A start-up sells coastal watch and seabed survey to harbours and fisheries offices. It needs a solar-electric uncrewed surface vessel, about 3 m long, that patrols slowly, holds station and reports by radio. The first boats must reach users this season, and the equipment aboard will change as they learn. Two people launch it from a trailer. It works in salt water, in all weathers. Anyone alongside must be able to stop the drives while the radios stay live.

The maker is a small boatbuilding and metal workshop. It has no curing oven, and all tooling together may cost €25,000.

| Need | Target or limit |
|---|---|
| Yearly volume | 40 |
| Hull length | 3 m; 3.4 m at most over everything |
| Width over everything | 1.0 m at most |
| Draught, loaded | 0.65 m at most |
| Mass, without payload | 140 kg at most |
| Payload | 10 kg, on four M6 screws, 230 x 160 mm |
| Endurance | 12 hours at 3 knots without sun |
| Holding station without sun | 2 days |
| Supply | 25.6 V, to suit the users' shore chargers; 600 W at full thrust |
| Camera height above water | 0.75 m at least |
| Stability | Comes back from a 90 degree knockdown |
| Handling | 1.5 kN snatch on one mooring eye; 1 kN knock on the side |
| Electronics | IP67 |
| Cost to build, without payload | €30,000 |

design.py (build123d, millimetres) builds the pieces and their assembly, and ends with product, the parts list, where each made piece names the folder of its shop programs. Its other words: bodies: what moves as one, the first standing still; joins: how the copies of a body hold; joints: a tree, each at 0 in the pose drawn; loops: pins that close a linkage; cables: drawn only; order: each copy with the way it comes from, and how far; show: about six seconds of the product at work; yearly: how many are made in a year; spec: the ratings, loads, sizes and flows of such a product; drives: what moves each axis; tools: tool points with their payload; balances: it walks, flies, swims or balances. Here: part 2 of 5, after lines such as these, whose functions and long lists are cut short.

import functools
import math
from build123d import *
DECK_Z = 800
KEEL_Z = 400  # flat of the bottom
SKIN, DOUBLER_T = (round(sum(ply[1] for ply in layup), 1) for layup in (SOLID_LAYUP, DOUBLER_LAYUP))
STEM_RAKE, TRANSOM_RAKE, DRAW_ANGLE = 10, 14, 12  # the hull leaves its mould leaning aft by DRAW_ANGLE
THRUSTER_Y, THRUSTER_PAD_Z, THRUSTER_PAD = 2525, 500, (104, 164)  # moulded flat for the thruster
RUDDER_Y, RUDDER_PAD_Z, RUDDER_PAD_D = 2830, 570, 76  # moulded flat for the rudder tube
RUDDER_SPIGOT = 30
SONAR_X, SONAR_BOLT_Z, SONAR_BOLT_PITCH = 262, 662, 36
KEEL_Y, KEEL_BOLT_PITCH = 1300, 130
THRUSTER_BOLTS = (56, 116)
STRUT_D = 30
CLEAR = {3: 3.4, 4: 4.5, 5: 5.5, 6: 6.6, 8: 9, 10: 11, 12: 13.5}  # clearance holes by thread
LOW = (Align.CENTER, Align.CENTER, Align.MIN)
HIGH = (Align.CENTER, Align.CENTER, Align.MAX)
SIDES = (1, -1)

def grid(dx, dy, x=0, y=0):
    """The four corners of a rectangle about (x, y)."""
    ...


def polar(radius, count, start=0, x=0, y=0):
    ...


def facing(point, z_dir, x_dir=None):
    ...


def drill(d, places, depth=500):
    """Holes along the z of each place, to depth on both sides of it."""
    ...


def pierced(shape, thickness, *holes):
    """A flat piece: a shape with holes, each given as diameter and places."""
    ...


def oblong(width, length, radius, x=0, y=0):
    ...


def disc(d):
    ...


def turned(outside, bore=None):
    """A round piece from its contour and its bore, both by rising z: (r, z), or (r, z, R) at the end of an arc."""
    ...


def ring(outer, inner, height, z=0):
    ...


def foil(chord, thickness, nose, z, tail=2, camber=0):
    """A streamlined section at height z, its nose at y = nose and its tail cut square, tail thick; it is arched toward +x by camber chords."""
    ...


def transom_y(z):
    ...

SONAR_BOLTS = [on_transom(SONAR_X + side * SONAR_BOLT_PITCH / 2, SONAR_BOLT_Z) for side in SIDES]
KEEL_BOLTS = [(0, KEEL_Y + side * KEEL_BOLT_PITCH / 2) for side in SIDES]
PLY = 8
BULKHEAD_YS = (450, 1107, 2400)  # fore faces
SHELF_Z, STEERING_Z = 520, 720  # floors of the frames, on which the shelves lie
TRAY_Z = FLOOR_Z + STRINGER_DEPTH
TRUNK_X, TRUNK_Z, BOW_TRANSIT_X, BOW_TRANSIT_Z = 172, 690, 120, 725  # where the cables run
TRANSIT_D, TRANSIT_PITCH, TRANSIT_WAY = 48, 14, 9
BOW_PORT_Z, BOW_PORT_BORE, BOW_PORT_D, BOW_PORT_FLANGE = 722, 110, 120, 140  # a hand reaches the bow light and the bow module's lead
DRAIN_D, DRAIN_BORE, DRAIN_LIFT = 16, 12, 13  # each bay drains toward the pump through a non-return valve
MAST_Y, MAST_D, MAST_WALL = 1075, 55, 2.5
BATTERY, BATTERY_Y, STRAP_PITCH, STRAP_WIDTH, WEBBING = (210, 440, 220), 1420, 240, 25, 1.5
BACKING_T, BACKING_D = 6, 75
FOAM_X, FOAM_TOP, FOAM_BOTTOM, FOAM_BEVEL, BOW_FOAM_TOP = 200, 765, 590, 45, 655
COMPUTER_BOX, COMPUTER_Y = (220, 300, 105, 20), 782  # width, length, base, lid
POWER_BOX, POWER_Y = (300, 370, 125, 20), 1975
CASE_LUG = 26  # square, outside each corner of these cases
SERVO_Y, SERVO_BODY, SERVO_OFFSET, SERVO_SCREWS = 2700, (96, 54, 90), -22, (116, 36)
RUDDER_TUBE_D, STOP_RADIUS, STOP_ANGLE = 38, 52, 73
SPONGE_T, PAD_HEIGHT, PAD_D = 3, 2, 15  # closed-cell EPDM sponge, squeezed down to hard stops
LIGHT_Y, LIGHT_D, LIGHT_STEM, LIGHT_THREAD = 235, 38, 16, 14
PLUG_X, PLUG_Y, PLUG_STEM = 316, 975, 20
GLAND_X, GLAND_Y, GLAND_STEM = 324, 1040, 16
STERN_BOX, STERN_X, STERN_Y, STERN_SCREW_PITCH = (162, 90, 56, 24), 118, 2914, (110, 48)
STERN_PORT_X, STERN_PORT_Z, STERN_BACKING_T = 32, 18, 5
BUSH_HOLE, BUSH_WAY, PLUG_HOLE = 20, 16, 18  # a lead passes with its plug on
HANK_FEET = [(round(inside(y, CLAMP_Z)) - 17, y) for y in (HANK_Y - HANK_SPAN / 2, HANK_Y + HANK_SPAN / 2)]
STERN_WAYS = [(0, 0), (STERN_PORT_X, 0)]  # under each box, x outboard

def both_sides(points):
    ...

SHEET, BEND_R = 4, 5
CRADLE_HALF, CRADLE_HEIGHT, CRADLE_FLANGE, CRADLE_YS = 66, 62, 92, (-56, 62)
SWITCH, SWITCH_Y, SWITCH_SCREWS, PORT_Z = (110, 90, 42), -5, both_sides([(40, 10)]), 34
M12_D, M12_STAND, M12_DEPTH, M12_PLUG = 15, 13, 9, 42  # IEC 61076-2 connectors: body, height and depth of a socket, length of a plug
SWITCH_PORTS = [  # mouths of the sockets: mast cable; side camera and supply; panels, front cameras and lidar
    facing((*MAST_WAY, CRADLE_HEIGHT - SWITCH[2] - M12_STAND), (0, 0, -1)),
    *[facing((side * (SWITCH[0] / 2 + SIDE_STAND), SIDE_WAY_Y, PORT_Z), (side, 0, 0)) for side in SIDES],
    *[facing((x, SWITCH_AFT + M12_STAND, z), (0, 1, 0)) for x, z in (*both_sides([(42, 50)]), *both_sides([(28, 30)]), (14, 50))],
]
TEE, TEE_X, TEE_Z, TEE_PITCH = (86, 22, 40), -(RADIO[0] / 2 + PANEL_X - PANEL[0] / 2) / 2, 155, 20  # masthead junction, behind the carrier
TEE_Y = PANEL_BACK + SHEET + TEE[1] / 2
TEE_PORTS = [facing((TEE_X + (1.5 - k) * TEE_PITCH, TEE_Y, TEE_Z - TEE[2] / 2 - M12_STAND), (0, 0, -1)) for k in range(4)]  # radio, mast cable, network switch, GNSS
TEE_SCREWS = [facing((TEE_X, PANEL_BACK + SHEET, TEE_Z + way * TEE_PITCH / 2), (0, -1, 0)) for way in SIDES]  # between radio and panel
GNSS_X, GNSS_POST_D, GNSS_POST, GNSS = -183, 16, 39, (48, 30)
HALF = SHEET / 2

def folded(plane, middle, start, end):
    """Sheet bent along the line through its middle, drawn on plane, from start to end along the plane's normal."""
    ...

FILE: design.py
def make_head_switch():
    with BuildPart() as switch:
        extrude(Plane.XY.offset(CRADLE_HEIGHT) * oblong(*SWITCH[:2], 4, 0, SWITCH_Y), amount=-SWITCH[2])
        with Locations(*SWITCH_PORTS):
            Cylinder(M12_D / 2, M12_STAND + 1, align=HIGH)
        add(drill(12, SWITCH_PORTS, M12_DEPTH) + drill(4, [(x, y, CRADLE_HEIGHT) for x, y in SWITCH_SCREWS], 9), mode=Mode.SUBTRACT)
    return switch.part


def make_masthead_junction():
    """It parts the cores of the port mast cable: the switched pair to the network switch, the always-on pair and the bus to radio and GNSS."""
    with BuildPart() as tee:
        with Locations((TEE_X, TEE_Y, TEE_Z)):
            Box(*TEE)
        fillet(tee.edges().filter_by(Axis.Y), 4)
        with Locations(*TEE_PORTS):
            Cylinder(M12_D / 2, M12_STAND + 1, align=HIGH)
        add(drill(12, TEE_PORTS, M12_DEPTH) + drill(4, TEE_SCREWS, 9), mode=Mode.SUBTRACT)
    return tee.part


def make_cable_plug():
    r, tip = M12_D / 2, 1 - M12_DEPTH
    return turned([(5.5, tip), (6, tip + 0.5), (6, 0), (r, 0), (r, 26), (r - 1, 27), (r - 1, 34), (5, M12_PLUG)])


def make_gnss_aerial():
    d, height = GNSS
    return turned([(d / 2 - 5, 0), (d / 2, 5), (d / 2, height - 12), (d / 2 - 12, height, -12)], [(2.5, 0), (2.5, 14)])


def spacer_contour(d, length):
    return [(d / 2 - 0.5, 0), (d / 2, 0.5), (d / 2, length - 0.5), (d / 2 - 0.5, length)]


def make_aerial_post():
    return turned(spacer_contour(GNSS_POST_D, GNSS_POST), [(CLEAR[5] / 2, 0), (CLEAR[5] / 2, GNSS_POST)])


MAST_CABLE_D = 8


def make_mast_tie():
    with BuildPart() as tie:
        with BuildSketch():
            for grow, mode in ((1.2, Mode.ADD), (0, Mode.SUBTRACT)):
                reach, small, big = (MAST_D + MAST_CABLE_D) / 2 + 0.5, MAST_CABLE_D / 2 + 0.4 + grow, MAST_D / 2 + grow
                turn = math.acos((big - small) / reach)
                a, b = Vector(math.cos(turn), math.sin(turn)) * big, Vector(reach, 0) + Vector(math.cos(turn), math.sin(turn)) * small
                with BuildSketch(mode=mode):
                    with BuildLine():
                        ThreePointArc((b.X, b.Y), (reach + small, 0), (b.X, -b.Y))
                        for side in SIDES:
                            Line((a.X, side * a.Y), (b.X, side * b.Y))
                        mirror(about=Plane.YZ)
                        for side in SIDES:
                            ThreePointArc((a.X, side * a.Y), (0, side * big), (-a.X, side * a.Y))
                    make_face()
        extrude(amount=4.8)
    return tie.part


# ---------------------------------------------------------------- deck fittings
PLUG_TOP, SOCKET_TOP, HANK_D, LEAD_D, HANK_TURNS = 72, 16, 54, 9, 15
SONAR_LEAD_D, LEAD_INSET, SADDLE_Y, SADDLE, CLIP_YS = 6, 22, 1440, (30, 130, 20), (1230, 1800, 2150, 2500, 2850)
LEAD_CLIP, VENT_THREAD = (24, 30, 11), 15
SONAR_SHELF_Z, SONAR_Y, SONAR_HEAD, SONAR_STEM, SONAR_DEPTH = DECK_Z - 215, 2985, (48, 46), 16, 95
SONAR_FOLD = [(transom_y(z) + HALF / math.cos(math.radians(TRANSOM_RAKE)), z) for z in (SONAR_BOLT_Z + 14, SONAR_SHELF_Z - HALF)] + [(SONAR_Y + 28, SONAR_SHELF_Z - HALF)]


def make_light_base():
    return turned([(LIGHT_STEM / 2, -LIGHT_THREAD), (LIGHT_STEM / 2, 0), (LIGHT_D / 2, 0), (LIGHT_D / 2, 30), (LIGHT_D / 2 - 4, 36)], [(6, -LIGHT_THREAD), (6, M12_DEPTH - LIGHT_THREAD)])


def make_light_lens():
    return turned([(14, 36), (14, 66)])


def make_light_cap():
    return turned([(16, 66), (16, 70), (11, 73)])


def make_deck_socket():
    return turned([(PLUG_STEM / 2, -22), (PLUG_STEM / 2, 0), (15, 0), (15, 4), (10, 4), (10, SOCKET_TOP)])


def make_deck_plug():
    return turned([(13, 6), (13, 24), (11, 26), (11, 52), (7, 62), (6, PLUG_TOP)], [(10, 6), (10, SOCKET_TOP)])


def make_gland(lead):
    with BuildPart() as gland:
        add(turned([(GLAND_STEM / 2, -11), (GLAND_STEM / 2, 0), (8, 4), (10, 6), (10, 18), (6.5, 23, -6)]))
        with BuildSketch():
            RegularPolygon(9.5, 6, major_radius=False)
        extrude(amount=4.5)
        Cylinder(lead / 2 + 0.1, 60, mode=Mode.SUBTRACT)
    return gland.part


def make_deck_vent():
    return turned([(GLAND_STEM / 2, -VENT_THREAD), (GLAND_STEM / 2, 0), (11, 0), (11, 4), (9, 4), (9, 7), (11, 7), (11, 15), (7, 19, -4)])


HANK_RAIL = math.dist(*HANK_FEET)


def make_hank_rail():
    with BuildPart() as rail:
        with Locations(*both_sides([(HANK_RAIL / 2, 0)])):
            Cylinder(6, LEAD_D + 9, align=LOW)
        fillet(rail.edges().group_by(Axis.Z)[-1], 3)
        with Locations((0, 0, LEAD_D + 3.5)):
            Cylinder(3.5, HANK_RAIL, rotation=(0, 90, 0))
        add(drill(5, both_sides([(HANK_RAIL / 2, 0)]), 8.5), mode=Mode.SUBTRACT)
    return rail.part


def make_hank():
    start, crest = -HANK_TURNS * LEAD_D / 2, HANK_D / 2 - LEAD_D / 3
    coils = [(crest, start + LEAD_D * (k + 1), -LEAD_D * 13 / 24) for k in range(HANK_TURNS)]
    return turned([(crest, start), *coils], [(HANK_D / 2 - LEAD_D, start), (HANK_D / 2 - LEAD_D, -start)])


def saddle(width, length, height):
    """A low cover that holds the sonar's lead down on the deck."""
    r = SONAR_LEAD_D / 2 + 0.4
    with BuildPart() as cover:
        with BuildSketch(Plane.XZ):
            with BuildLine():
                eaves = height - width / 2.5
                Polyline((width / 2, eaves), (width / 2, 0), (-width / 2, 0), (-width / 2, eaves))
                ThreePointArc((-width / 2, eaves), (0, height), (width / 2, eaves))
            make_face()
            with Locations((0, r)):
                Circle(r, mode=Mode.SUBTRACT)
            Rectangle(2 * r, 2 * r, mode=Mode.SUBTRACT)
        extrude(amount=length / 2, both=True)
    return cover.part


def make_lead_saddle():
    return saddle(*SADDLE)


def make_lead_clip():
    return saddle(*LEAD_CLIP)


def make_sonar_bracket():
    with BuildPart() as bracket:
        add(folded(Plane.YZ, SONAR_FOLD, SONAR_X - 30, SONAR_X + 30))
        add(drill(CLEAR[5], SONAR_BOLTS, 5) + drill(SONAR_STEM + 0.5, [(SONAR_X, SONAR_Y)], 1000), mode=Mode.SUBTRACT)
    return bracket.part


def make_sonar_backing():
    return pierced(oblong(SONAR_BOLT_PITCH + 28, 30, 6), BACKING_T, (CLEAR[5], both_sides([(SONAR_BOLT_PITCH / 2, 0)])))


def make_sonar_head():
    d, height = SONAR_HEAD
    return turned([(d / 2, 0), (d / 2, height - 10), (d / 2 - 10, height, -10)], [(SONAR_STEM / 2, 0), (SONAR_STEM / 2, 20)])


def make_sonar_transducer():
    with BuildPart() as transducer:
        add(turned([(6, -SONAR_DEPTH + 10), (6, -SHEET - 8), (12, -SHEET - 4), (12, -SHEET), (SONAR_STEM / 2, -SHEET), (SONAR_STEM / 2, 16)]))
        loft([foil(76, 32, -30, -SONAR_DEPTH, 6), foil(60, 20, -22, -SONAR_DEPTH + 22, 4)])
    return transducer.part


# ---------------------------------------------------------------- ballast keel; z from its root
BULB_WIDTH, BULB_HEIGHT = 136, 58  # a flat bulb, thin enough to cast sound
BULB = ((-215, 0.12), (-205, 0.36), (-175, 0.66), (-120, 0.9), (-30, 1), (80, 0.9), (190, 0.58), (285, 0.14))  # y and share of the full section
FIN = (  # chord, thickness, nose and z of the sections of the root, the blade and its foot
    ((260, 46, -110, 0), (231, 29, -97, -35), (220, 24, -92, -70)),
    ((220, 24, -92, -70), (180, 22, -72, -318)),
    ((180, 22, -72, -318), (186, 27, -75, -336), (206, 44, -84, -354)),
)
KEEL_THREAD, KEEL_DRILL = 28, 34
ANODE_D, ANODE_HEIGHT, ANODE_FLOOR = 48, 10, 4
ANODE_SEAT_D, FIN_ANODES = ANODE_D + 2, [facing((side * 9.5, -24, -120), (side, 0, 0)) for side in SIDES]  # spot faces on the fin
ORING_CORD, ORING_SEAT, BOLT_ORING, STRUT_ORING = 3, 2.3, 11, 36  # depth of a face seal's seat, and the bores of the rings


def keel_body():
    """Fin and bulb in one casting."""
    with BuildPart() as keel:
        for y, share in BULB:
            with BuildSketch(Plane.XZ.offset(-y)), Locations((0, BULB_HEIGHT / 2 - KEEL_Z)):
                Ellipse(share * BULB_WIDTH / 2, share * BULB_HEIGHT / 2)
        loft()
        for rows in FIN:
            loft([foil(*row, 5) for row in rows])
        foot = [edge for edge in keel.edges() if FIN[2][2][3] < edge.center().Z < FIN[2][1][3] - 2 and edge.bounding_box().size.X < FIN[2][2][1] and edge.bounding_box().size.Z < 8]
        fillet(foot, 6)
    return keel.part


def seat_d(bore):
    return bore + 2 * ORING_CORD + 1


def make_keel():
    with BuildPart() as keel:
        add(keel_body())
        places = [(x, y - KEEL_Y) for x, y in KEEL_BOLTS]
        add(drill(10, places, KEEL_THREAD) + drill(8.5, places, KEEL_DRILL), mode=Mode.SUBTRACT)  # tapped M10
        add(drill(seat_d(BOLT_ORING), places, ORING_SEAT), mode=Mode.SUBTRACT)
        with Locations(*FIN_ANODES):
            Cylinder(ANODE_SEAT_D / 2, ANODE_HEIGHT, align=LOW, mode=Mode.SUBTRACT)
        add(drill(6, FIN_ANODES[:1]), mode=Mode.SUBTRACT)  # tapped M6
    return keel.part


def make_button_anode():
    return turned([(ANODE_D / 2, 0), (ANODE_D / 2, 2), (7, ANODE_HEIGHT, -40)], [(CLEAR[6] / 2, 0), (CLEAR[6] / 2, ANODE_FLOOR), (5.5, ANODE_FLOOR), (5.5, ANODE_HEIGHT)])


# ---------------------------------------------------------------- thruster; z aft from the pod's joint, x up
POD_Z, POD_R, POD_END, STRUT_AT = 290, 48, 118, -30
POD_Y = THRUSTER_Y - STRUT_AT
STATOR_D, STATOR_AT, STACK, WINDING, GAP_D, AIR_GAP, ROTOR_BORE = 85, 44, 23, 5.5, 63, 0.6, 51
PILOT_R, PILOT_END, NOSE_END, POD_SCREW_AT = 43.5, 11, 22, 5.5
POD_ORING, ORING_GROOVE = 80, (40.2, 14, 18)  # root radius, from, to
FORE_BEARING, AFT_BEARING = (12, 28, 8), (12, 32, 10)  # 6001, 6201
TRACK_D, TRACK_ORING, TRACK_GROOVE = 17, (12, 1.5), (7.15, 112, 114)  # the sleeve that the seals run on and the propeller stands against
INNER_SEAL, OUTER_SEAL, SEAL_AT = (TRACK_D, 28, 7), (TRACK_D, 32, 7), (99, 109)  # DIN 3760, with grease between them
FORE_BEARING_AT, AFT_BEARING_AT = NOSE_END - FORE_BEARING[2], 81
AFT_BEARING_END = AFT_BEARING_AT + AFT_BEARING[2]
BORE_CLIP_GROOVE = (16.85, AFT_BEARING_AT - 1.3, AFT_BEARING_AT)  # DIN 472
HUB_PIN_AT, DRIVE_PIN_AT, PIN_D, PIN_LENGTH = 36, 124, 4, 26
PROP_D, PROP_PITCH, PROP_CAMBER, PROP_HUB, PROP_BORE, PROP_AT = 200, 120, 0.02, (40, 36), 12, 120
PROP_END, SHAFT_END = PROP_AT + PROP_HUB[1], 180
BLADE = ((13, 30, 8), (35, 46, 6.5), (58, 56, 5), (78, 54, 3.6), (92, 38, 2.6), (PROP_D / 2 - 0.5, 14, 2))  # radius, chord, thickness
SOCKET_MOUTH = (32, POD_R - 4)
SOCKET_FLOOR, SOCKET_LEAD_IN, WELL_D, WELL_FLOOR, LEAD_WAY_D, LEAD_WAY_X = 12, 0.8, 20, -37, 18, -27
STRUT_PIN, STRUT_PIN_X = (6, 45), 22  # driven from the dry side; with the flat in the flange it sets the line of thrust
STRUT_WALL, STRUT_FOOT, STRUT_TOP, STRUT_FLAT = 5, POD_Z + SOCKET_FLOOR, 590, 13
SPIGOT_ORING, SPIGOT_GROOVE = (26, 2), (13.4, 20, 22.7)
NOSE_TIP, NOSE_THREAD = -89, 12  # the flat for the pod's anode
MOTOR_PLUG, LOOP_R, LOOP_AT = (16, 14), 34, 31  # the motor's leads lie in three quarters of a turn, so the pod opens before it is unplugged
POD_PROBE, POD_PROBE_AT = (10, 8, 5), (-28, -19)
FLANGE, FLANGE_T = (84, 144), 8
FLANGE_Z = THRUSTER_PAD_Z - FLANGE_T
FLANGE_SEATS = ((seat_d(BOLT_ORING), grid(*THRUSTER_BOLTS)), (seat_d(STRUT_ORING), [(0, 0)]))
FAIRING = (110, 40, -36)

NOSE_OUTSIDE = [(math.sqrt(POD_R**2 - (NOSE_TIP + POD_R) ** 2), NOSE_TIP), (POD_R, -POD_R, -POD_R), (POD_R, 0), (PILOT_R - 0.04, 0), (PILOT_R - 0.04, PILOT_END - 1.5), (STATOR_D / 2 - 0.03, PILOT_END - 0.5), (STATOR_D / 2 - 0.03, NOSE_END - 1), (STATOR_D / 2 - 0.6, NOSE_END)]
NOSE_BORE = [(11, FORE_BEARING_AT - 5), (11, FORE_BEARING_AT - 0.5), (14, FORE_BEARING_AT - 0.5), (14, NOSE_END - 0.5), (14.5, NOSE_END)]
CASE_OUTSIDE = [(POD_R, 0), (POD_R, 66), (PROP_HUB[0] / 2, POD_END, -63)]
CASE_FORE_BORE = [(PILOT_R + 0.5, 0), (PILOT_R, 0.5), (PILOT_R, PILOT_END), (STATOR_D / 2 + 0.025, PILOT_END + 2.5), (STATOR_D / 2 + 0.025, STATOR_AT + STACK), (41.25, STATOR_AT + STACK), (41.25, 74.5), (39.75, 76), (16.5, 76), (16, 76.5), (16, AFT_BEARING_END), (13, AFT_BEARING_END), (13, 96), (10, 96)]
CASE_AFT_BORE = [
    (10, SEAL_AT[0]), (INNER_SEAL[1] / 2, SEAL_AT[0]), (INNER_SEAL[1] / 2, SEAL_AT[1] - 1.5), (INNER_SEAL[1] / 2 + 0.5, SEAL_AT[1]),
    (OUTER_SEAL[1] / 2, SEAL_AT[1]), (OUTER_SEAL[1] / 2, POD_END - 1.5), (OUTER_SEAL[1] / 2 + 0.5, POD_END),
]
JOURNAL, PROP_SEAT = 6.005, 5.985  # radii: 12 k5 in the bearings, 12 f7 in the sleeve and the propeller
SHAFT_FORE = [(5.5, FORE_BEARING_AT - 2), (JOURNAL, FORE_BEARING_AT - 1.5), (JOURNAL, NOSE_END), (7.49, NOSE_END), (7.99, NOSE_END + 0.5)]
SHAFT_AFT = [(7.99, AFT_BEARING_AT), (JOURNAL, AFT_BEARING_AT), (JOURNAL, AFT_BEARING_END + 0.2), (PROP_SEAT, AFT_BEARING_END + 0.9), (PROP_SEAT, PROP_END - 4), (5, PROP_END - 1), (5, SHAFT_END - 1), (4, SHAFT_END)]
TRACK_OUTSIDE = [(TRACK_D / 2, AFT_BEARING_END), (TRACK_D / 2, PROP_AT - 1.5), (TRACK_D / 2 - 0.5, PROP_AT)]
TRACK_BORE = [(PROP_BORE / 2 + 0.5, AFT_BEARING_END), (PROP_BORE / 2, AFT_BEARING_END + 1), (PROP_BORE / 2, PROP_AT)]
HUB_START, ROTOR_AT, HUB_END = HUB_PIN_AT - 6, STATOR_AT - 2, STATOR_AT + STACK + 4
HUB_OUTSIDE = [(12.5, HUB_START), (13, HUB_START + 0.5), (13, ROTOR_AT), (ROTOR_BORE / 2 - 0.55, ROTOR_AT), (ROTOR_BORE / 2 - 0.03, ROTOR_AT + 0.5), (ROTOR_BORE / 2 - 0.03, HUB_END - 2), (27, HUB_END - 2), (27, HUB_END)]
HUB_BORE = [(8.5, HUB_START), (8, HUB_START + 0.5), (8, HUB_END)]
POD_SCREWS = [facing((x, y, POD_SCREW_AT), (x, y, 0)) for x, y in polar(POD_R - 0.3, 4, 45)]
POD_SCREW_THREAD, POD_SCREW_DRILL = 14, 17  # below the heads


def groove(spec, beyond):
    r, start, end = spec
    return ring(2 * max(r, beyond), 2 * min(r, beyond), end - start, start)


def cross_hole(d, z):
    return drill(d, [facing((0, 0, z), (1, 0, 0))], 50)


def make_pod_nose():
    top = facing((POD_R, 0, STRUT_AT), (1, 0, 0))
    with BuildPart() as nose:
        add(turned(NOSE_OUTSIDE, NOSE_BORE))
        add(groove(ORING_GROOVE, POD_R), mode=Mode.SUBTRACT)
        for d, floor in (SOCKET_MOUTH, (STRUT_D, SOCKET_FLOOR), (WELL_D, WELL_FLOOR)):  # 30 H7 and the well below it
            add(drill(d, [top], POD_R - floor), mode=Mode.SUBTRACT)
        with Locations(top * Pos(0, 0, SOCKET_MOUTH[1] - POD_R)):
            Cone(STRUT_D / 2, STRUT_D / 2 + SOCKET_LEAD_IN, SOCKET_LEAD_IN, align=HIGH, mode=Mode.SUBTRACT)
        for d, x in ((LEAD_WAY_D, LEAD_WAY_X), (STRUT_PIN[0], STRUT_PIN_X)):
            add(drill(d, [(x, 0, NOSE_END)], NOSE_END - STRUT_AT), mode=Mode.SUBTRACT)
        add(drill(6, [(0, 0, NOSE_TIP)], NOSE_THREAD) + drill(5, [(0, 0, NOSE_TIP)], NOSE_THREAD + 3), mode=Mode.SUBTRACT)  # tapped M6
        for d, depth in ((4, POD_SCREW_THREAD), (3.3, POD_SCREW_DRILL)):  # tapped M4
            add(drill(d, POD_SCREWS, depth), mode=Mode.SUBTRACT)
    return nose.part


def make_pod_case():
    with BuildPart() as case:
        add(turned(CASE_OUTSIDE, CASE_FORE_BORE + CASE_AFT_BORE))
        add(groove(BORE_CLIP_GROOVE, 10), mode=Mode.SUBTRACT)
        with Locations(*POD_SCREWS):
            add(turned([(CLEAR[4] / 2, -8), (CLEAR[4] / 2, -2.25), (5.5, 1)]), mode=Mode.SUBTRACT)  # countersunk for ISO 10642
    return case.part


def make_propeller_shaft():
    with BuildPart() as shaft:
        add(turned(SHAFT_FORE + SHAFT_AFT))  # M10 at its end
        add(cross_hole(PIN_D, HUB_PIN_AT) + cross_hole(PIN_D, DRIVE_PIN_AT), mode=Mode.SUBTRACT)
    return shaft.part


def make_seal_sleeve():
    with BuildPart() as sleeve:
        add(turned(TRACK_OUTSIDE, TRACK_BORE))
        add(groove(TRACK_GROOVE, 5), mode=Mode.SUBTRACT)
    return sleeve.part


def make_rotor_hub():
    with BuildPart() as hub:
        add(turned(HUB_OUTSIDE, HUB_BORE))
        add(cross_hole(PIN_D, HUB_PIN_AT), mode=Mode.SUBTRACT)
    return hub.part


def make_stator():
    with BuildPart() as stack:
        add(ring(STATOR_D, GAP_D, STACK))
        with PolarLocations(GAP_D / 2, 18):
            Box(2.4, 1.2, STACK, align=LOW, mode=Mode.SUBTRACT)  # slot mouths
    return stack.part


def make_windings():
    """Both end windings; the fore one carries the Hall sensors' board and the leads."""
    outer, inner = STATOR_D - 4.4, GAP_D + 2.6
    with BuildPart() as coils:
        for z in (-WINDING, STACK):
            add(ring(outer, inner, WINDING, z))
        with Locations((0, 0, -WINDING), (0, 0, STACK + WINDING)), PolarLocations((outer + inner) / 4, 18, 10):
            Box(10, 1, 1.5 * WINDING, mode=Mode.SUBTRACT)  # between the coils
        with Locations((0, -LOOP_R, -WINDING)):
            Box(MOTOR_PLUG[0], 10, 12, align=HIGH)
    return coils.part


def make_rotor():
    outer = GAP_D - 2 * AIR_GAP
    with BuildPart() as rotor:
        add(ring(outer, ROTOR_BORE, STACK + 4))
        with PolarLocations(outer / 2, 20):
            Box(6, 0.5, STACK + 4, align=LOW, mode=Mode.SUBTRACT)  # between the magnets
    return rotor.part


def make_bearing_ring(size, outer):
    bore, outside, width = size
    parting = bore + 0.32 * (outside - bore)
    return ring(outside, parting + 0.2, width) if outer else ring(parting, bore, width)


def make_lip_seal(size):
    bore, outside, width = size
    r, room = bore / 2, (outside - bore) / 2
    case = [(0.93, 0), (1, 0.1), (1, 0.9), (0.93, 1), (0.76, 1), (0.72, 0.95), (0.72, 0.28)]
    lip = [(0.3, 0.28), (0.25, 0.42), (0.4, 0.6), (0.36, 0.88), (0.23, 0.95), (0, 0.72), (0.2, 0.28), (0.22, 0)]
    with BuildPart() as seal:
        with BuildSketch(Plane.XZ):
            Polygon(*[(r + a * room, b * width) for a, b in case], *[(r + a * width, b * width) for a, b in lip], align=None)
        revolve(axis=Axis.Z)
    return seal.part


def make_circlip(seat, band, lug, gap, thickness):
    """A ring on a groove's floor of radius seat; band and lug reach outward from it, or inward if negative."""
    with BuildPart() as clip:
        add(ring(2 * max(seat, seat + lug), 2 * min(seat, seat + lug), thickness))
        Box(2.8 * gap, 50, thickness, align=(Align.CENTER, Align.MAX, Align.MIN), mode=Mode.INTERSECT)
        add(ring(2 * max(seat, seat + band), 2 * min(seat, seat + band), thickness))
        Box(gap, 50, thickness, align=(Align.CENTER, Align.MAX, Align.MIN), mode=Mode.SUBTRACT)
    return clip.part


def make_o_ring(bore, cord=ORING_CORD):
    with BuildPart() as seal:
        Torus((bore + cord) / 2, cord / 2)
    return seal.part


def blade_sections():
    """Right-handed: it drives ahead when it turns clockwise, seen from astern."""
    sections = []
    for radius, chord, thickness in BLADE:
        pitch = math.degrees(math.atan(PROP_PITCH / (2 * math.pi * radius)))
        sections.append(Location((radius, 0, PROP_HUB[1] / 2), (pitch, 0, 0)) * Rot(0, 90, 0) * foil(chord, thickness, -chord / 2, 0, 1.2, PROP_CAMBER))
    return sections


def propeller_casting():
    hub_d, hub_length = PROP_HUB
    with BuildPart() as blade:
        loft(blade_sections())
    with BuildPart() as casting:
        add(turned([(hub_d / 2, 0), (hub_d / 2, hub_length - 2), (hub_d / 2 - 2, hub_length, -2)]), rotation=(0, 0, 60))
        with PolarLocations(0, 3):
            add(blade.part)  # without the wax fillets at their roots
        extrude(oblong(PIN_LENGTH + 3, PIN_D + 0.8, 1), amount=DRIVE_PIN_AT - PROP_AT + PIN_D / 2 + 0.7, mode=Mode.SUBTRACT)  # its floor stays clear of the drive pin
    return casting.part


def make_propeller():
    with BuildPart() as propeller:
        add(propeller_casting())
        add(drill(PROP_BORE, [(0, 0)]), mode=Mode.SUBTRACT)
    return propeller.part


def make_anode():
    return turned([(14, 0), (14, 8), (4, 28, -40)], [(5, 0), (5, 15)])


STRUT_LENGTH = STRUT_TOP - STRUT_FOOT
SPIGOT_R, SPIGOT_END = STRUT_D / 2 - 0.025, POD_R - SOCKET_FLOOR
STRUT_OUTSIDE = [(SPIGOT_R - 1, 0), (SPIGOT_R, 1), (SPIGOT_R, SPIGOT_END), (STRUT_D / 2, SPIGOT_END + 1), (STRUT_D / 2, STRUT_LENGTH)]
STRUT_PIN_HOLE = facing((0, STRUT_D / 2, STRUT_PIN_X - SOCKET_FLOOR), (0, 1, 0))


def make_strut():
    with BuildPart() as strut:
        add(turned(STRUT_OUTSIDE, [(STRUT_D / 2 - STRUT_WALL, 0), (STRUT_D / 2 - STRUT_WALL, STRUT_LENGTH)]))
        add(groove(SPIGOT_GROOVE, STRUT_D), mode=Mode.SUBTRACT)
        add(drill(STRUT_PIN[0], [STRUT_PIN_HOLE], STRUT_D / 2), mode=Mode.SUBTRACT)
        with Locations((0, STRUT_FLAT, FLANGE_Z - STRUT_FOOT)):
            Box(STRUT_D, STRUT_D, STRUT_LENGTH, align=(Align.CENTER, Align.MIN, Align.MIN), mode=Mode.SUBTRACT)  # the flange stops on the end of this flat
    return strut.part


def flange_blank():
    with BuildSketch() as outline:
        RectangleRounded(*FLANGE, 14)
        Circle(STRUT_D / 2 + 0.15, mode=Mode.SUBTRACT)
        with Locations((0, STRUT_FLAT + 0.05)):
            Rectangle(STRUT_D, STRUT_WALL, align=(Align.CENTER, Align.MIN))
    return pierced(outline.sketch, FLANGE_T, (CLEAR[8], grid(*THRUSTER_BOLTS)))


def make_strut_flange():
    with BuildPart() as flange:
        add(flange_blank())
        for d, places in FLANGE_SEATS:
            add(drill(d, [(x, y, FLANGE_T) for x, y in places], ORING_SEAT), mode=Mode.SUBTRACT)
    return flange.part


def make_strut_backing():
    return pierced(oblong(*FLANGE, 14), BACKING_T, (CLEAR[8], grid(*THRUSTER_BOLTS)), (STRUT_D + 2, [(0, 0)]))


def make_strut_fairing():
    """z from the pod's axis, about the strut."""
    top, pod = FLANGE_Z - POD_Z, facing((0, -STRUT_AT, 0), (0, 1, 0))
    with BuildPart() as fairing:
        extrude(foil(*FAIRING, POD_R - 7), amount=top - POD_R + 7, dir=(0, 0, 1))
        Cylinder(STRUT_D / 2 + 0.2, top, align=LOW, mode=Mode.SUBTRACT)
        with Locations((0, 0, top)):
            Cylinder(STRUT_D / 2 + 3.5, 5, align=HIGH, mode=Mode.SUBTRACT)  # room for the weld
        extrude(oblong(12, 30, 5, 0, 33), amount=top, mode=Mode.SUBTRACT)  # floods and drains
        with Locations(pod):
            add(turned([(0, -2 * POD_R - 0.3), (POD_R + 0.3, -POD_R, -POD_R - 0.3), (POD_R + 0.3, 66)]), mode=Mode.SUBTRACT)
    return fairing.part


MOTOR_CABLE_D, CORE_D = 12, 4  # three phases of 4 mm2, and a screened bundle of signal cores as thick as one of them
SOCKET_SPIGOT, MOTOR_STEM = 18, 25


def make_strut_socket():
    spigot = STRUT_D / 2 - STRUT_WALL - 0.1
    return turned([(spigot - 1, -SOCKET_SPIGOT), (spigot, 1 - SOCKET_SPIGOT), (spigot, 0), (STRUT_D / 2, 0), (STRUT_D / 2, 4), (PLUG_STEM / 2, 4), (PLUG_STEM / 2, SOCKET_TOP)])


def make_thruster_plug():
    return turned([(13, 6), (13, 24), (12, 25), (12, 56), (9, 62), (8, PLUG_TOP)], [(PLUG_STEM / 2, 6), (PLUG_STEM / 2, SOCKET_TOP)])


def make_motor_socket():
    r = LEAD_WAY_D / 2 - 0.05
    return turned([(r - 0.5, -14), (r, -13.5), (r, 0), (r + 2, 0), (r + 2, 1.5)], [(MOTOR_PLUG[0] / 2 - 1, -10), (MOTOR_PLUG[0] / 2 - 1, 1.5)])


def make_motor_plug():
    r, height = MOTOR_PLUG[0] / 2, MOTOR_PLUG[1]
    return turned([(r - 1.5, -9.5), (r - 1, -9), (r - 1, 1.5), (r, 1.5), (r, height - 0.5), (r - 0.5, height)])


# ---------------------------------------------------------------- steering
RUDDER_RANGE = 45
STOCK_D, STOCK_FOOT = 16, 380  # cold-drawn bar h9, 380 MPa at least
BLADE_PIN_ZS, BLADE_PIN = (396, 424), (5, 20)  # low down, where the stock bends least
BLADE_TOP, BLADE_FOOT, BLADE_ROOT, BLADE_TIP = 564, 200, (170, 28, -40), (124, 16, -28)
TUBE_FOOT, TUBE_SEAT, TUBE_TOP, BUSH_D, BUSH_LENGTH, BUSH_FLANGE = RUDDER_PAD_Z - 2, RUDDER_PAD_Z + SKIN, 736, 22, 25, (28, 3)
STOCK_SEAL = (STOCK_D, 30, 7)  # DIN 3760
TUBE_LENGTH, TUBE_COLLAR = TUBE_TOP - TUBE_FOOT, TUBE_SEAT - TUBE_FOOT
BUSH_SEAT = TUBE_LENGTH - 2 * STOCK_SEAL[2] - BUSH_FLANGE[1] - 1
TUBE_LOWER = [(RUDDER_SPIGOT / 2 - 0.5, 0), (RUDDER_SPIGOT / 2, 0.5), (RUDDER_SPIGOT / 2, TUBE_COLLAR), (27, TUBE_COLLAR)]
TUBE_UPPER = [(27, TUBE_COLLAR + 6), (RUDDER_TUBE_D / 2 + 3, TUBE_COLLAR + 6), (RUDDER_TUBE_D / 2, TUBE_COLLAR + 9, 3), (RUDDER_TUBE_D / 2, TUBE_LENGTH - 0.5), (RUDDER_TUBE_D / 2 - 0.5, TUBE_LENGTH)]
TUBE_WAY, BUSH_DEPTH = 20, BUSH_LENGTH + 2
TUBE_LOWER_BORE = [(BUSH_D / 2 + 0.5, 0), (BUSH_D / 2, 0.5), (BUSH_D / 2, BUSH_DEPTH), (TUBE_WAY / 2, BUSH_DEPTH)]
TUBE_UPPER_BORE = [(TUBE_WAY / 2, BUSH_SEAT - BUSH_DEPTH), (BUSH_D / 2, BUSH_SEAT - BUSH_DEPTH), (BUSH_D / 2, BUSH_SEAT), (STOCK_SEAL[1] / 2, BUSH_SEAT), (STOCK_SEAL[1] / 2, TUBE_LENGTH - 1), (STOCK_SEAL[1] / 2 + 0.4, TUBE_LENGTH)]
BUSH_OUTSIDE = [(BUSH_FLANGE[0] / 2, -BUSH_FLANGE[1]), (BUSH_FLANGE[0] / 2, 0), (BUSH_D / 2 + 0.045, 0), (BUSH_D / 2 + 0.045, BUSH_LENGTH - 1.5), (BUSH_D / 2 - 0.5, BUSH_LENGTH)]  # blade and seals keep the bushes in
BUSH_BORE = [(STOCK_D / 2 + 0.14, -BUSH_FLANGE[1]), (STOCK_D / 2 + 0.14, BUSH_LENGTH - 0.5), (STOCK_D / 2 + 0.6, BUSH_LENGTH)]
THRUST_T = 2
TILLER_Z, TILLER_T, TILLER_ARM, TILLER_HUB, TILLER_END = TUBE_TOP + THRUST_T, 20, 70, 17, 10
TILLER_EARS, CLAMP_SCREW_X, SLIT = (32, 26), -21, 2
CLAMP_SCREW = facing((CLAMP_SCREW_X, -TILLER_EARS[1] / 2, TILLER_T / 2), (0, -1, 0))  # its head faces the hatch
STOCK_LENGTH = TILLER_Z + TILLER_T + 2 - STOCK_FOOT
STOCK_OUTSIDE = [(STOCK_D / 2 - 1, 0), (STOCK_D / 2, 1), (STOCK_D / 2, STOCK_LENGTH - 1), (STOCK_D / 2 - 1, STOCK_LENGTH)]
KEY, KEY_SEAT, KEYWAY_TO = (5, 16), 3, 10.3  # DIN 6885 A
KEY_Z = TILLER_Z + TILLER_T / 2
BALL_LIFT, BALL_WIDTH, BALL_D, ROD_END, ROD_REACH = 4, 9, 12.7, 30, 10
LINK_Z = TILLER_Z + TILLER_T + BALL_LIFT + BALL_WIDTH / 2
LINK_ROD = RUDDER_Y - SERVO_Y - 2 * (ROD_END - ROD_REACH)
SERVO_Z, SERVO_FLANGE = STEERING_Z + PLY, 5
POST_D, POST_BASE, POST_TOP, SLEEVE_D = 14, (28, 4), 30, 20  # the stops meet the tiller 2.5 degrees past its range
POST_OUTSIDE = [(POST_BASE[0] / 2, 0), (POST_BASE[0] / 2, POST_BASE[1] - 0.5), (POST_BASE[0] / 2 - 0.5, POST_BASE[1]), (POST_D / 2, POST_BASE[1]), (POST_D / 2, POST_TOP - 0.5), (POST_D / 2 - 0.5, POST_TOP)]

SERVO_SOCKET = facing((0, 0, -SERVO_BODY[2] - 12), (0, 0, -1))


def make_rudder_blade():
    """z from its top."""
    depth = BLADE_TOP - BLADE_FOOT
    with BuildPart() as blade:
        loft([foil(*BLADE_ROOT, 0), foil(*BLADE_TIP, -depth)])
        Cylinder(STOCK_D / 2 + 0.15, BLADE_TOP - STOCK_FOOT + 1, align=HIGH, mode=Mode.SUBTRACT)
        for z in BLADE_PIN_ZS:
            add(cross_hole(BLADE_PIN[0] + 0.8, z - BLADE_TOP), mode=Mode.SUBTRACT)  # filled with the epoxy that beds the stock
    return blade.part


def key_shape(height):
    """A parallel key on a shaft along z, from the floor of its seat outward along x."""
    with BuildPart() as key:
        with BuildSketch(Plane.YZ.offset(STOCK_D / 2 - KEY_SEAT)):
            SlotOverall(KEY[1], KEY[0], rotation=90)
        extrude(amount=height)
    return key.part


def make_rudder_stock():
    with BuildPart() as stock:
        add(turned(STOCK_OUTSIDE))
        for z in BLADE_PIN_ZS:
            add(cross_hole(BLADE_PIN[0], z - STOCK_FOOT), mode=Mode.SUBTRACT)
        with Locations((0, 0, KEY_Z - STOCK_FOOT)):
            add(key_shape(KEY[0]), mode=Mode.SUBTRACT)
    return stock.part


def make_rudder_tube():
    return turned(TUBE_LOWER + TUBE_UPPER, TUBE_LOWER_BORE + TUBE_UPPER_BORE)


def make_rudder_bush():
    return turned(BUSH_OUTSIDE, BUSH_BORE)


def make_thrust_washer():
    return pierced(disc(RUDDER_TUBE_D), THRUST_T, (STOCK_D + 0.4, [(0, 0)]))


def tiller_outline():
    lean = math.asin((TILLER_HUB - TILLER_END) / TILLER_ARM)
    out = Vector(math.sin(lean), math.cos(lean))
    hub, end, (reach, width) = out * TILLER_HUB, out * TILLER_END + Vector(TILLER_ARM, 0), TILLER_EARS
    with BuildSketch() as outline:
        Circle(TILLER_HUB)
        with Locations((TILLER_ARM, 0)):
            Circle(TILLER_END)
        Polygon((hub.X, -hub.Y), (end.X, -end.Y), (end.X, end.Y), (hub.X, hub.Y), align=None)
        add(oblong(reach, width, 3, -reach / 2))
        fillet([v for v in outline.vertices() if -TILLER_HUB < v.X < -5], 7)
    return outline.sketch


def make_tiller():
    with BuildPart() as tiller:
        add(pierced(tiller_outline(), TILLER_T, (STOCK_D + 0.02, [(0, 0)]), (6, [(TILLER_ARM, 0)])))  # M6 for the link
        Box(KEYWAY_TO, KEY[0] + 0.02, TILLER_T, align=(Align.MIN, Align.CENTER, Align.MIN), mode=Mode.SUBTRACT)
        Box(TILLER_EARS[0], SLIT, TILLER_T, align=(Align.MAX, Align.CENTER, Align.MIN), mode=Mode.SUBTRACT)
        add(drill(6, [CLAMP_SCREW], 30) + drill(CLEAR[6], [CLAMP_SCREW], TILLER_EARS[1] / 2), mode=Mode.SUBTRACT)  # M6 in the far ear
    return tiller.part


def make_servo_case():
    width, depth, height = SERVO_BODY
    with BuildPart() as case:
        extrude(oblong(width, depth, 6, SERVO_OFFSET), amount=-height)
        extrude(oblong(SERVO_SCREWS[0] + 18, depth + 4, 6, SERVO_OFFSET), amount=SERVO_FLANGE)
        Cylinder(20, TILLER_Z - SERVO_Z - 1, align=LOW)
        with Locations(SERVO_SOCKET):
            Cylinder(8, 14, align=HIGH)
        add(drill(STOCK_D + 0.1, [(0, 0)], 30) + drill(CLEAR[6], grid(*SERVO_SCREWS, SERVO_OFFSET)), mode=Mode.SUBTRACT)
    return case.part


def make_servo_output():
    with BuildPart() as shaft:
        add(turned([(STOCK_D / 2, -30), (STOCK_D / 2, TILLER_Z + TILLER_T - SERVO_Z + 1), (STOCK_D / 2 - 1, TILLER_Z + TILLER_T - SERVO_Z + 2)]))
        with Locations((0, 0, KEY_Z - SERVO_Z)):
            add(key_shape(KEY[0]))
    return shaft.part


def make_rod_end():
    """The ball's centre is the origin, its bore runs along z, and the shank points to +y."""
    shank = Plane(origin=(0, ROD_END, 0), x_dir=(1, 0, 0), z_dir=(0, -1, 0))
    with BuildPart() as body:
        Cylinder(9, 6.75)
        with Locations(shank.location):
            Cylinder(5, ROD_END - 7.7, align=LOW)
        with BuildSketch(shank):
            RegularPolygon(5.5, 6, major_radius=False)
        extrude(amount=5)
        add(drill(6, [shank.location], 12), mode=Mode.SUBTRACT)
        Sphere(BALL_D / 2 + 0.03, mode=Mode.SUBTRACT)
    return body.part


def make_rod_end_ball():
    with BuildPart() as ball:
        Sphere(BALL_D / 2)
        Box(BALL_D, BALL_D, BALL_WIDTH, mode=Mode.INTERSECT)
        Cylinder(3, BALL_WIDTH, mode=Mode.SUBTRACT)
    return ball.part


def make_stop_post():
    return turned(POST_OUTSIDE, [(CLEAR[6] / 2, 0), (CLEAR[6] / 2, POST_TOP)])


def make_stop_sleeve():
    return ring(SLEEVE_D, POST_D, POST_TOP - POST_BASE[1], POST_BASE[1])


# ---------------------------------------------------------------- cases and what they hold
CASE_WALL, CASE_POST, LID_GRIP, LID_THREAD = 3, 13, 6, 12
METAL_WALL, CASE_LUG_T, BOSS_T, BOSS_THREAD = 1.6, 5, 7, 7  # the cases in the hull are aluminium, and give off their units' heat
MOUNT_D, MOUNT_HEIGHT, MOUNT_PLATE, MOUNT_STUD = 20, 20, 2, 18
BOX_Z, PLATE_T, EAR, EAR_T, POST_HEIGHT = SHELF_Z + PLY + MOUNT_HEIGHT, 5, 10, 3.5, 6
PLATE_Z = BOX_Z + METAL_WALL + PLATE_T
STERN_Z = DECK_Z + PAD_HEIGHT
STERN_TOP = STERN_Z + sum(STERN_BOX[2:])
STOP_HOLE, STOP_TRAVEL, STOP_DEPTH = 22.3, 5, 47
MODEM = (76, 52, 19)
TRANSITS = {  # x, y of the face that the flange lies on, z, and the way that this face looks
    "bow": (BOW_TRANSIT_X, BULKHEAD_YS[0] + PLY, BOW_TRANSIT_Z, 1),
    "fore port": (TRUNK_X, BULKHEAD_YS[1] + PLY, TRUNK_Z, 1),
    "fore starboard": (-TRUNK_X, BULKHEAD_YS[1] + PLY, TRUNK_Z, 1),
    "aft port": (TRUNK_X, BULKHEAD_YS[2], TRUNK_Z, -1),
    "aft starboard": (-TRUNK_X, BULKHEAD_YS[2], TRUNK_Z, -1),
}
WAYS = [(0, 0), *polar(TRANSIT_PITCH, 6)]
TRANSIT_BORE, TRANSIT_SEAL, TRANSIT_THREAD = 39, (44, 4, 18), 50  # every plug passes the bore; the seal's diameter, from and to
POWER_PORTS = {  # the way that the end wall looks, x and z of its tapped bosses
    "fore string": (-1, 112, 650), "aft string": (-1, 80, 650), "contactor": (-1, 112, 620), "converter": (-1, 80, 620), "drives": (-1, -112, 650),
    "servo": (1, 112, 620), "stop": (1, 30, 650), "shore": (1, 0, 650),
    "motor": (1, 74, 644), "plus": (-1, 40, 650), "minus": (-1, -20, 650), "power vent": (1, -80, 650),
}
COMPUTER_PORTS = {
    "data": (1, -70, 630), "modem": (1, -42, 630), "aerial": (1, -14, 630), "supply": (1, 14, 630), "sonar": (1, 42, 630), "head": (1, 70, 630),
    "aft probe": (1, -70, 602), "mid probe": (1, -42, 602), "bus": (1, -14, 602), "fore probe": (1, 14, 602), "coil": (1, 42, 602), "pump": (1, 70, 602),
    "light": (-1, 28, 630), "compass": (-1, -56, 630), "computer vent": (-1, -14, 630),
}
PORT_THREADS = dict.fromkeys(POWER_PORTS | COMPUTER_PORTS, GLAND_STEM) | {"motor": MOTOR_STEM}  # pitch 1.5
SOCKET_STEM = 9
POWER_UNITS = {  # size, place on the plate, terminals
    "Main fuse": ((36, 50, 28), (74, -115), ((0, -16), (8, 16), (-8, 16))),
    "Main relay": ((60, 60, 34), (74, -35), ((22, -20), (22, 20), (0, 12), (-18, -12))),
    "Contactor": ((50, 50, 40), (74, 47), ((-15, -12), (15, -12), (-15, 14), (0, 14))),
    "Motor controller": ((80, 56, 24), (55, 128), ((8, 14), (-28, 14), (19, -14), (-8, -14), (-28, -14))),
    "Distribution block": ((26, 84, 24), (10, 10), tuple((0, y) for y in range(-35, 36, 14))),
    "Converter": ((74, 60, 30), (-70, -105), ((0, 14), (20, -14))),
    "Live fuses": ((22, 84, 24), (10, -104), tuple((0, y) for y in range(-35, 36, 14))),
    "Drive fuses": ((22, 84, 24), (119, 70), tuple((0, y) for y in range(-35, 36, 14))),
    "Fore solar regulator": ((100, 70, 38), (-70, -10), ((-30, 0), (10, 0))),
    "Aft solar regulator": ((100, 70, 38), (-70, 88), ((-30, 0), (10, 0))),
}
COMPUTER_UNITS = {
    "Computer": ((96, 70, 38), (-45, -88), ((36, 22), (12, 22), (-12, 22), (36, -8))),
    "Router": ((70, 70, 28), (58, -88), ((0, 22), (-22, 22), (0, -8), (-22, -8))),
    "Autopilot": ((70, 36, 20), (13, -30), tuple((x, y) for y in (8, -8) for x in (22, 0, -22))),
}
UNITS = POWER_UNITS | COMPUTER_UNITS
BOARD, BOARD_ROUND, BOARD_T, BOARD_Y, STANDOFF = (150, 90), 3, 1.6, 45, 10
BOARD_SCREWS = grid(BOARD[0] - 10, BOARD[1] - 10)
SOCKETS = {  # keyed top-entry sockets on the board
    "supply": (58, 32), "head": (41, 32), "pump": (26, 32), "light": (12, 32), "coil": (0, 32), "bus": (-14, 32),
    "fore probe": (-28, 32), "mid probe": (-40, 32), "aft probe": (-52, 32), "router": (56, -32), "computer": (41, -32), "serial": (-40, -32),
    "autopilot": (-28, -36), "modem": (-16, -36), "masthead": (-4, -36),
}
PROBE, PROBE_LIFT = (30, 40, 10), 20  # its tips stay above what pump and drains leave
COMPASS, COMPASS_Z = (56, 40, 22), 600  # on the bow bulkhead, away from iron and heavy currents
PUMP, STRAINER_HEIGHT, PUMP_OUTLET_Z, HOSE_BORE, HOSE_D, BARB = (58, 100), 24, 72, 19, 25, 22
OUTLET_FLANGE, OUTLET_THREAD, OUTLET_NUT, BARB_D = 44, 30, (34, 8), 20  # the nut's bore, 24.1, passes the barbs
OUTLET_LENGTH, HOSE_X, HOSE_Z = 75, -180, SHELF_Z + FOAM_X - TRUNK_X
BATTERY_Z = TRAY_Z + PLY
BATTERY_POLES = both_sides([(60, BATTERY[1] / 2 - 30)])
POLE_HEIGHT, TRUNK_CLIP_D, BATTERY_LEAD_D = 8, 40, 8
HANDLE, HANDLE_PITCH = (140, 16, 50), 316  # length, width and height of the battery's two handles


def lid_screws(size):
    return grid(size[0] - CASE_POST - 2, size[1] - CASE_POST - 2)


def case_half(size, height, wall, edge=2.5):
    """An open tray with a post in each corner, its floor on z = 0."""
    width, length = size[:2]
    with BuildPart() as half:
        extrude(oblong(width, length, 7), amount=height)
        fillet(half.faces().sort_by(Axis.Z)[0].edges(), edge)
        chamfer(half.faces().sort_by(Axis.Z)[-1].edges(), 0.6)
        with BuildSketch(Plane.XY.offset(wall)):
            Rectangle(width - 2 * wall, length - 2 * wall)
            with GridLocations(width, length, 2, 2):
                RectangleRounded(2 * CASE_POST + 2, 2 * CASE_POST + 2, 4, mode=Mode.SUBTRACT)
        extrude(amount=height, mode=Mode.SUBTRACT)
    return half.part


def case_base(size, wall):
    with BuildPart() as base:
        add(case_half(size, size[2], wall))
        add(drill(4, [(x, y, size[2]) for x, y in lid_screws(size)], LID_THREAD), mode=Mode.SUBTRACT)
    return base.part


def make_lid(size, wall, edge=2.5):
    """Lying on its back."""
    with BuildPart() as lid:
        add(case_half(size, size[3], wall, edge))
        add(drill(CLEAR[4], lid_screws(size)) + drill(8, lid_screws(size), size[3] - LID_GRIP), mode=Mode.SUBTRACT)
    return lid.part


def make_stop_box_lid():
    with BuildPart() as lid:
        add(make_lid(STERN_BOX, CASE_WALL))
        add(drill(STOP_HOLE, [(0, 0)]), mode=Mode.SUBTRACT)
    return lid.part


def make_modem_box_lid():
    with BuildPart() as lid:
        add(make_lid(STERN_BOX, CASE_WALL, edge=6))
        with BuildSketch(Plane.XY.offset(STERN_BOX[3] - 1)), GridLocations(STERN_BOX[0], 48, 2, 2):
            RectangleRounded(5, 12, 1.5)
        extrude(amount=-16)  # two catches at each end
    return lid.part


def plate_screws(size):
    return grid(size[0] - 50, size[1] - 40)


def wall_ports(size, ports):
    return {name: facing((x, way * size[1] / 2, z - BOX_Z), (0, way, 0), (1, 0, 0)) for name, (way, x, z) in ports.items()}


def make_metal_case(size, ports):
    """Its floor is closed: it stands on outside lugs, and its plate is screwed into blind bosses."""
    width, length = size[:2]
    with BuildPart() as case:
        add(case_base(size, METAL_WALL))
        with BuildSketch():
            with GridLocations(width - CASE_LUG, 0, 2, 1):
                RectangleRounded(CASE_LUG - 6, length + 2 * CASE_LUG - 4, 5)
            Rectangle(width, length - 2 * METAL_WALL, mode=Mode.SUBTRACT)
        extrude(amount=CASE_LUG_T)
        with Locations(*plate_screws(size)):
            Cylinder(5, BOSS_THREAD + 1, align=HIGH)
        add(drill(CLEAR[6], grid(width - CASE_LUG, length + CASE_LUG)) + drill(4, [(x, y, METAL_WALL) for x, y in plate_screws(size)], BOSS_THREAD), mode=Mode.SUBTRACT)
        places = wall_ports(size, ports)
        add([place * ring(PORT_THREADS[name] + 10, PORT_THREADS[name] - 1, BOSS_T, -BOSS_T) for name, place in places.items()])
        add([drill(PORT_THREADS[name], [place], BOSS_T + 1)[0] for name, place in places.items()], mode=Mode.SUBTRACT)
    return case.part


def make_wall_socket():
    with BuildPart() as body:
        add(turned([(GLAND_STEM / 2 - 0.8, -SOCKET_STEM), (GLAND_STEM / 2, 0.8 - SOCKET_STEM), (GLAND_STEM / 2, 0), (M12_D / 2, 0), (M12_D / 2, M12_STAND)]))
        add(hexagon(18, 3.5))
        add(drill(12, [(0, 0, M12_STAND)], M12_DEPTH), mode=Mode.SUBTRACT)
    return body.part


def make_thruster_socket():
    with BuildPart() as body:
        add(turned([(MOTOR_STEM / 2 - 0.8, -SOCKET_STEM), (MOTOR_STEM / 2, 0.8 - SOCKET_STEM), (MOTOR_STEM / 2, 0), (PLUG_STEM / 2, 0), (PLUG_STEM / 2, SOCKET_TOP)]))
        add(hexagon(27, 4))
    return body.part


STERN_FIXINGS = grid(*STERN_SCREW_PITCH)
STERN_PORTS = [facing((side * STERN_PORT_X, -STERN_BOX[1] / 2, STERN_PORT_Z), (0, -1, 0), (1, 0, 0)) for side in SIDES]
FITTING_STEM, FITTING_TOP, SWITCH_DEPTH = 14, 18, 24  # of what stands in these ports
KEY_BEZEL, KEY_BARREL = 4, 12  # heights on the power switch; its cap screws onto the barrel, M16 x 1


def make_stern_box():
    with BuildPart() as box:
        add(case_base(STERN_BOX, CASE_WALL))
        add(drill(CLEAR[5], STERN_FIXINGS) + drill(BUSH_HOLE, STERN_WAYS) + drill(GLAND_STEM + 0.3, STERN_PORTS, 5), mode=Mode.SUBTRACT)
    return box.part


def make_power_switch():
    """Only a quarter turn of its key works it, and the key stays ashore."""
    r = GLAND_STEM / 2
    with BuildPart() as switch:
        add(turned([(r - 1, -SWITCH_DEPTH), (r - 1, -FITTING_STEM), (r, -FITTING_STEM), (r, 0), (10, 0), (10, KEY_BEZEL), (r, KEY_BEZEL), (r, KEY_BARREL - 0.6), (r - 0.6, KEY_BARREL)]))
        add(ring(11, 10, 1, KEY_BARREL - 1), mode=Mode.SUBTRACT)
        with Locations((0, 0, KEY_BARREL)):
            Box(6, 2, 16, align=HIGH, mode=Mode.SUBTRACT)  # keyway
    return switch.part


def make_switch_cap():
    r = GLAND_STEM / 2
    with BuildPart() as cap:
        add(turned([(10, KEY_BEZEL), (10, FITTING_TOP - 2), (8, FITTING_TOP, -2)], [(r, KEY_BEZEL), (r, FITTING_TOP - 3)]))
        with PolarLocations(10.4, 12):
            Cylinder(1, FITTING_TOP, align=LOW, mode=Mode.SUBTRACT)  # grip
    return cap.part


def make_shore_socket():
    """With its cap on."""
    r = GLAND_STEM / 2
    return turned([(r, -FITTING_STEM), (r, 0), (10, 0), (10, 3), (r, 3), (r, 4), (9.5, 4), (9.5, FITTING_TOP - 1), (8.5, FITTING_TOP)])


def make_cellular_aerial():
    return turned([(GLAND_STEM / 2, -FITTING_STEM), (GLAND_STEM / 2, 0), (15, 0), (15, FITTING_TOP - 5), (10, FITTING_TOP, -5)])


def make_cable_bush():
    r = BUSH_HOLE / 2
    barbs = [p for k in (3, 2, 1) for p in ((r, -k * SHEET - 2.5), (r + 0.7, -k * SHEET), (r, -k * SHEET))]  # one catches behind each thickness of sheet
    return turned([(r - 0.8, -16), *barbs, (r, 0), (r + 2, 0), (r + 2, 1), (r + 1, 2)], [(BUSH_WAY / 2, -16), (BUSH_WAY / 2, 2)])


def make_stern_gasket():
    with BuildSketch() as band:  # under the floor, just inside the walls, round all the holes
        RectangleRounded(STERN_BOX[0] - 6, STERN_BOX[1] - 6, 5)
        RectangleRounded(STERN_BOX[0] - 26, STERN_BOX[1] - 26, 3, mode=Mode.SUBTRACT)
    return pierced(band.sketch, SPONGE_T)


def make_stern_backing():
    return pierced(oblong(*[pitch + 16 for pitch in STERN_SCREW_PITCH], 8), STERN_BACKING_T, (5, STERN_FIXINGS), (BUSH_HOLE, STERN_WAYS))  # tapped M5


def unit_screws(units):
    return [(x, y + way * (size[1] + EAR) / 2) for size, (x, y), _ in units.values() for way in SIDES]


STANDOFFS = [(x, y + BOARD_Y) for x, y in BOARD_SCREWS]


def mounting_plate(size, windows, *tapped):
    """It lies flat on the case's floor, on heat-sink paste."""
    with BuildSketch() as plate:
        RectangleRounded(size[0] - 30, size[1] - 20, 8)
        add(windows, mode=Mode.SUBTRACT)
    return pierced(plate.sketch, PLATE_T, (CLEAR[4], plate_screws(size)), *tapped)


def make_power_plate():
    cool = [POWER_UNITS[name] for name in ("Main relay", "Contactor")]  # these need no plate to take their heat
    windows = [oblong(size[0] - EAR, size[1] - EAR, 8, *place) for size, place, _ in cool] + [oblong(26, 66, 8, x, -107) for x in (39, 112)]
    return mounting_plate(POWER_BOX, [oblong(140, 24, 8, -38, 151), *windows], (4, unit_screws(POWER_UNITS)))


def make_computer_plate():
    return mounting_plate(COMPUTER_BOX, oblong(120, 120, 12, 0, 65), (4, unit_screws(COMPUTER_UNITS)), (3, STANDOFFS))


def make_unit(name):
    """A sealed electrical unit on two ears, with its terminals on top."""
    (width, length, height), _, terminals = UNITS[name]
    with BuildPart() as unit:
        extrude(oblong(width, length, 3), amount=height)
        chamfer(unit.faces().sort_by(Axis.Z)[-1].edges(), 1)
        add(pierced(oblong(14, length + 2 * EAR, 3), EAR_T, (CLEAR[4], [(0, way * (length + EAR) / 2) for way in SIDES])))
        with Locations(*[(x, y, height) for x, y in terminals]):
            Cylinder(5, POST_HEIGHT, align=LOW)
        if width > 70:
            with GridLocations(width, 8, 2, length // 8 - 1):
                Box(8, 4, 2 * height, mode=Mode.SUBTRACT)  # cooling fins
    return unit.part


def make_interface_board():
    return pierced(oblong(*BOARD, BOARD_ROUND), BOARD_T, (3.2, BOARD_SCREWS))


def make_standoff():
    with BuildPart() as standoff:
        add(hexagon(5.5, STANDOFF))
        Cylinder(1.5, PLATE_T - 1, align=HIGH)
        add(drill(3, [(0, 0, STANDOFF)], 6), mode=Mode.SUBTRACT)
    return standoff.part


def make_transit():
    r, neck, (seal, start, end) = TRANSIT_D / 2, TRANSIT_THREAD / 2, TRANSIT_SEAL
    return turned([(r - 1, -14), (r, -13), (r, 0), (neck + 2.5, 0), (neck + 2.5, 3), (neck, 3), (neck, end - 1)], [(TRANSIT_BORE / 2, -14), (TRANSIT_BORE / 2, start), (seal / 2, start), (seal / 2, end - 1)])


def make_transit_seal():
    """Slit to each way, so that it is laid round leads that have their plugs on."""
    d, start, end = TRANSIT_SEAL
    with BuildPart() as seal:
        with BuildSketch(Plane.XY.offset(start)):
            Circle(d / 2)
            with PolarLocations(TRANSIT_PITCH, 6):
                Circle(TRANSIT_WAY / 2, mode=Mode.SUBTRACT)  # each way has a membrane that closes round its cable
                Rectangle(d, 0.2, align=(Align.MIN, Align.CENTER), mode=Mode.SUBTRACT)
            Circle(MOTOR_CABLE_D / 2 + 0.2, mode=Mode.SUBTRACT)
            Rectangle(d, 0.2, rotation=30, align=(Align.MIN, Align.CENTER), mode=Mode.SUBTRACT)
        extrude(amount=end - start)
    return seal.part


def make_transit_cap():
    neck, end = TRANSIT_THREAD / 2, TRANSIT_SEAL[2]
    return turned([(neck + 2.5, 6), (neck + 2.5, end + 2), (neck + 1.5, end + 3)], [(neck, 6), (neck, end), (TRANSIT_BORE / 2, end), (TRANSIT_BORE / 2, end + 3)])


def make_bow_port():
    r, flange = BOW_PORT_D / 2, BOW_PORT_FLANGE / 2
    return turned([(r - 1, -16), (r, -15), (r, 0), (flange, 0), (flange, 3), (flange - 2, 4)], [(BOW_PORT_BORE / 2, -16), (BOW_PORT_BORE / 2, 4)])


def make_bow_port_lid():
    r = BOW_PORT_BORE / 2
    with BuildPart() as lid:
        add(turned([(r - 1, -12), (r, -11), (r, 4), (r + 6, 4), (r + 6, 7)], [(r - 5, -9), (r - 5, 7)]))
        with Locations((0, 0, -9)):
            Box(BOW_PORT_BORE - 6, 8, 16, align=LOW)  # grip
    return lid.part


def make_drain_valve():
    r = DRAIN_D / 2
    return turned([(r - 0.5, -24), (r, -23), (r, 0), (DRAIN_LIFT - 1, 0), (DRAIN_LIFT - 1, 2)], [(DRAIN_BORE / 2, -24), (DRAIN_BORE / 2, 2)])


def make_trunk_clip():
    with BuildPart() as clip:
        with BuildSketch():
            Circle(TRUNK_CLIP_D / 2 + 1.5)
            Rectangle(FOAM_X - TRUNK_X, 20, align=(Align.MIN, Align.CENTER))
            Circle(TRUNK_CLIP_D / 2, mode=Mode.SUBTRACT)
        extrude(amount=8, both=True)
    return clip.part


def make_mount_plate():
    return turned([(2.3, -MOUNT_STUD), (3, 0.7 - MOUNT_STUD), (3, 0), (MOUNT_D / 2 - 0.3, 0), (MOUNT_D / 2 - 0.3, MOUNT_PLATE)])


def make_mount_rubber():
    return turned([(MOUNT_D / 2, MOUNT_PLATE), (MOUNT_D / 2, MOUNT_HEIGHT - MOUNT_PLATE)])
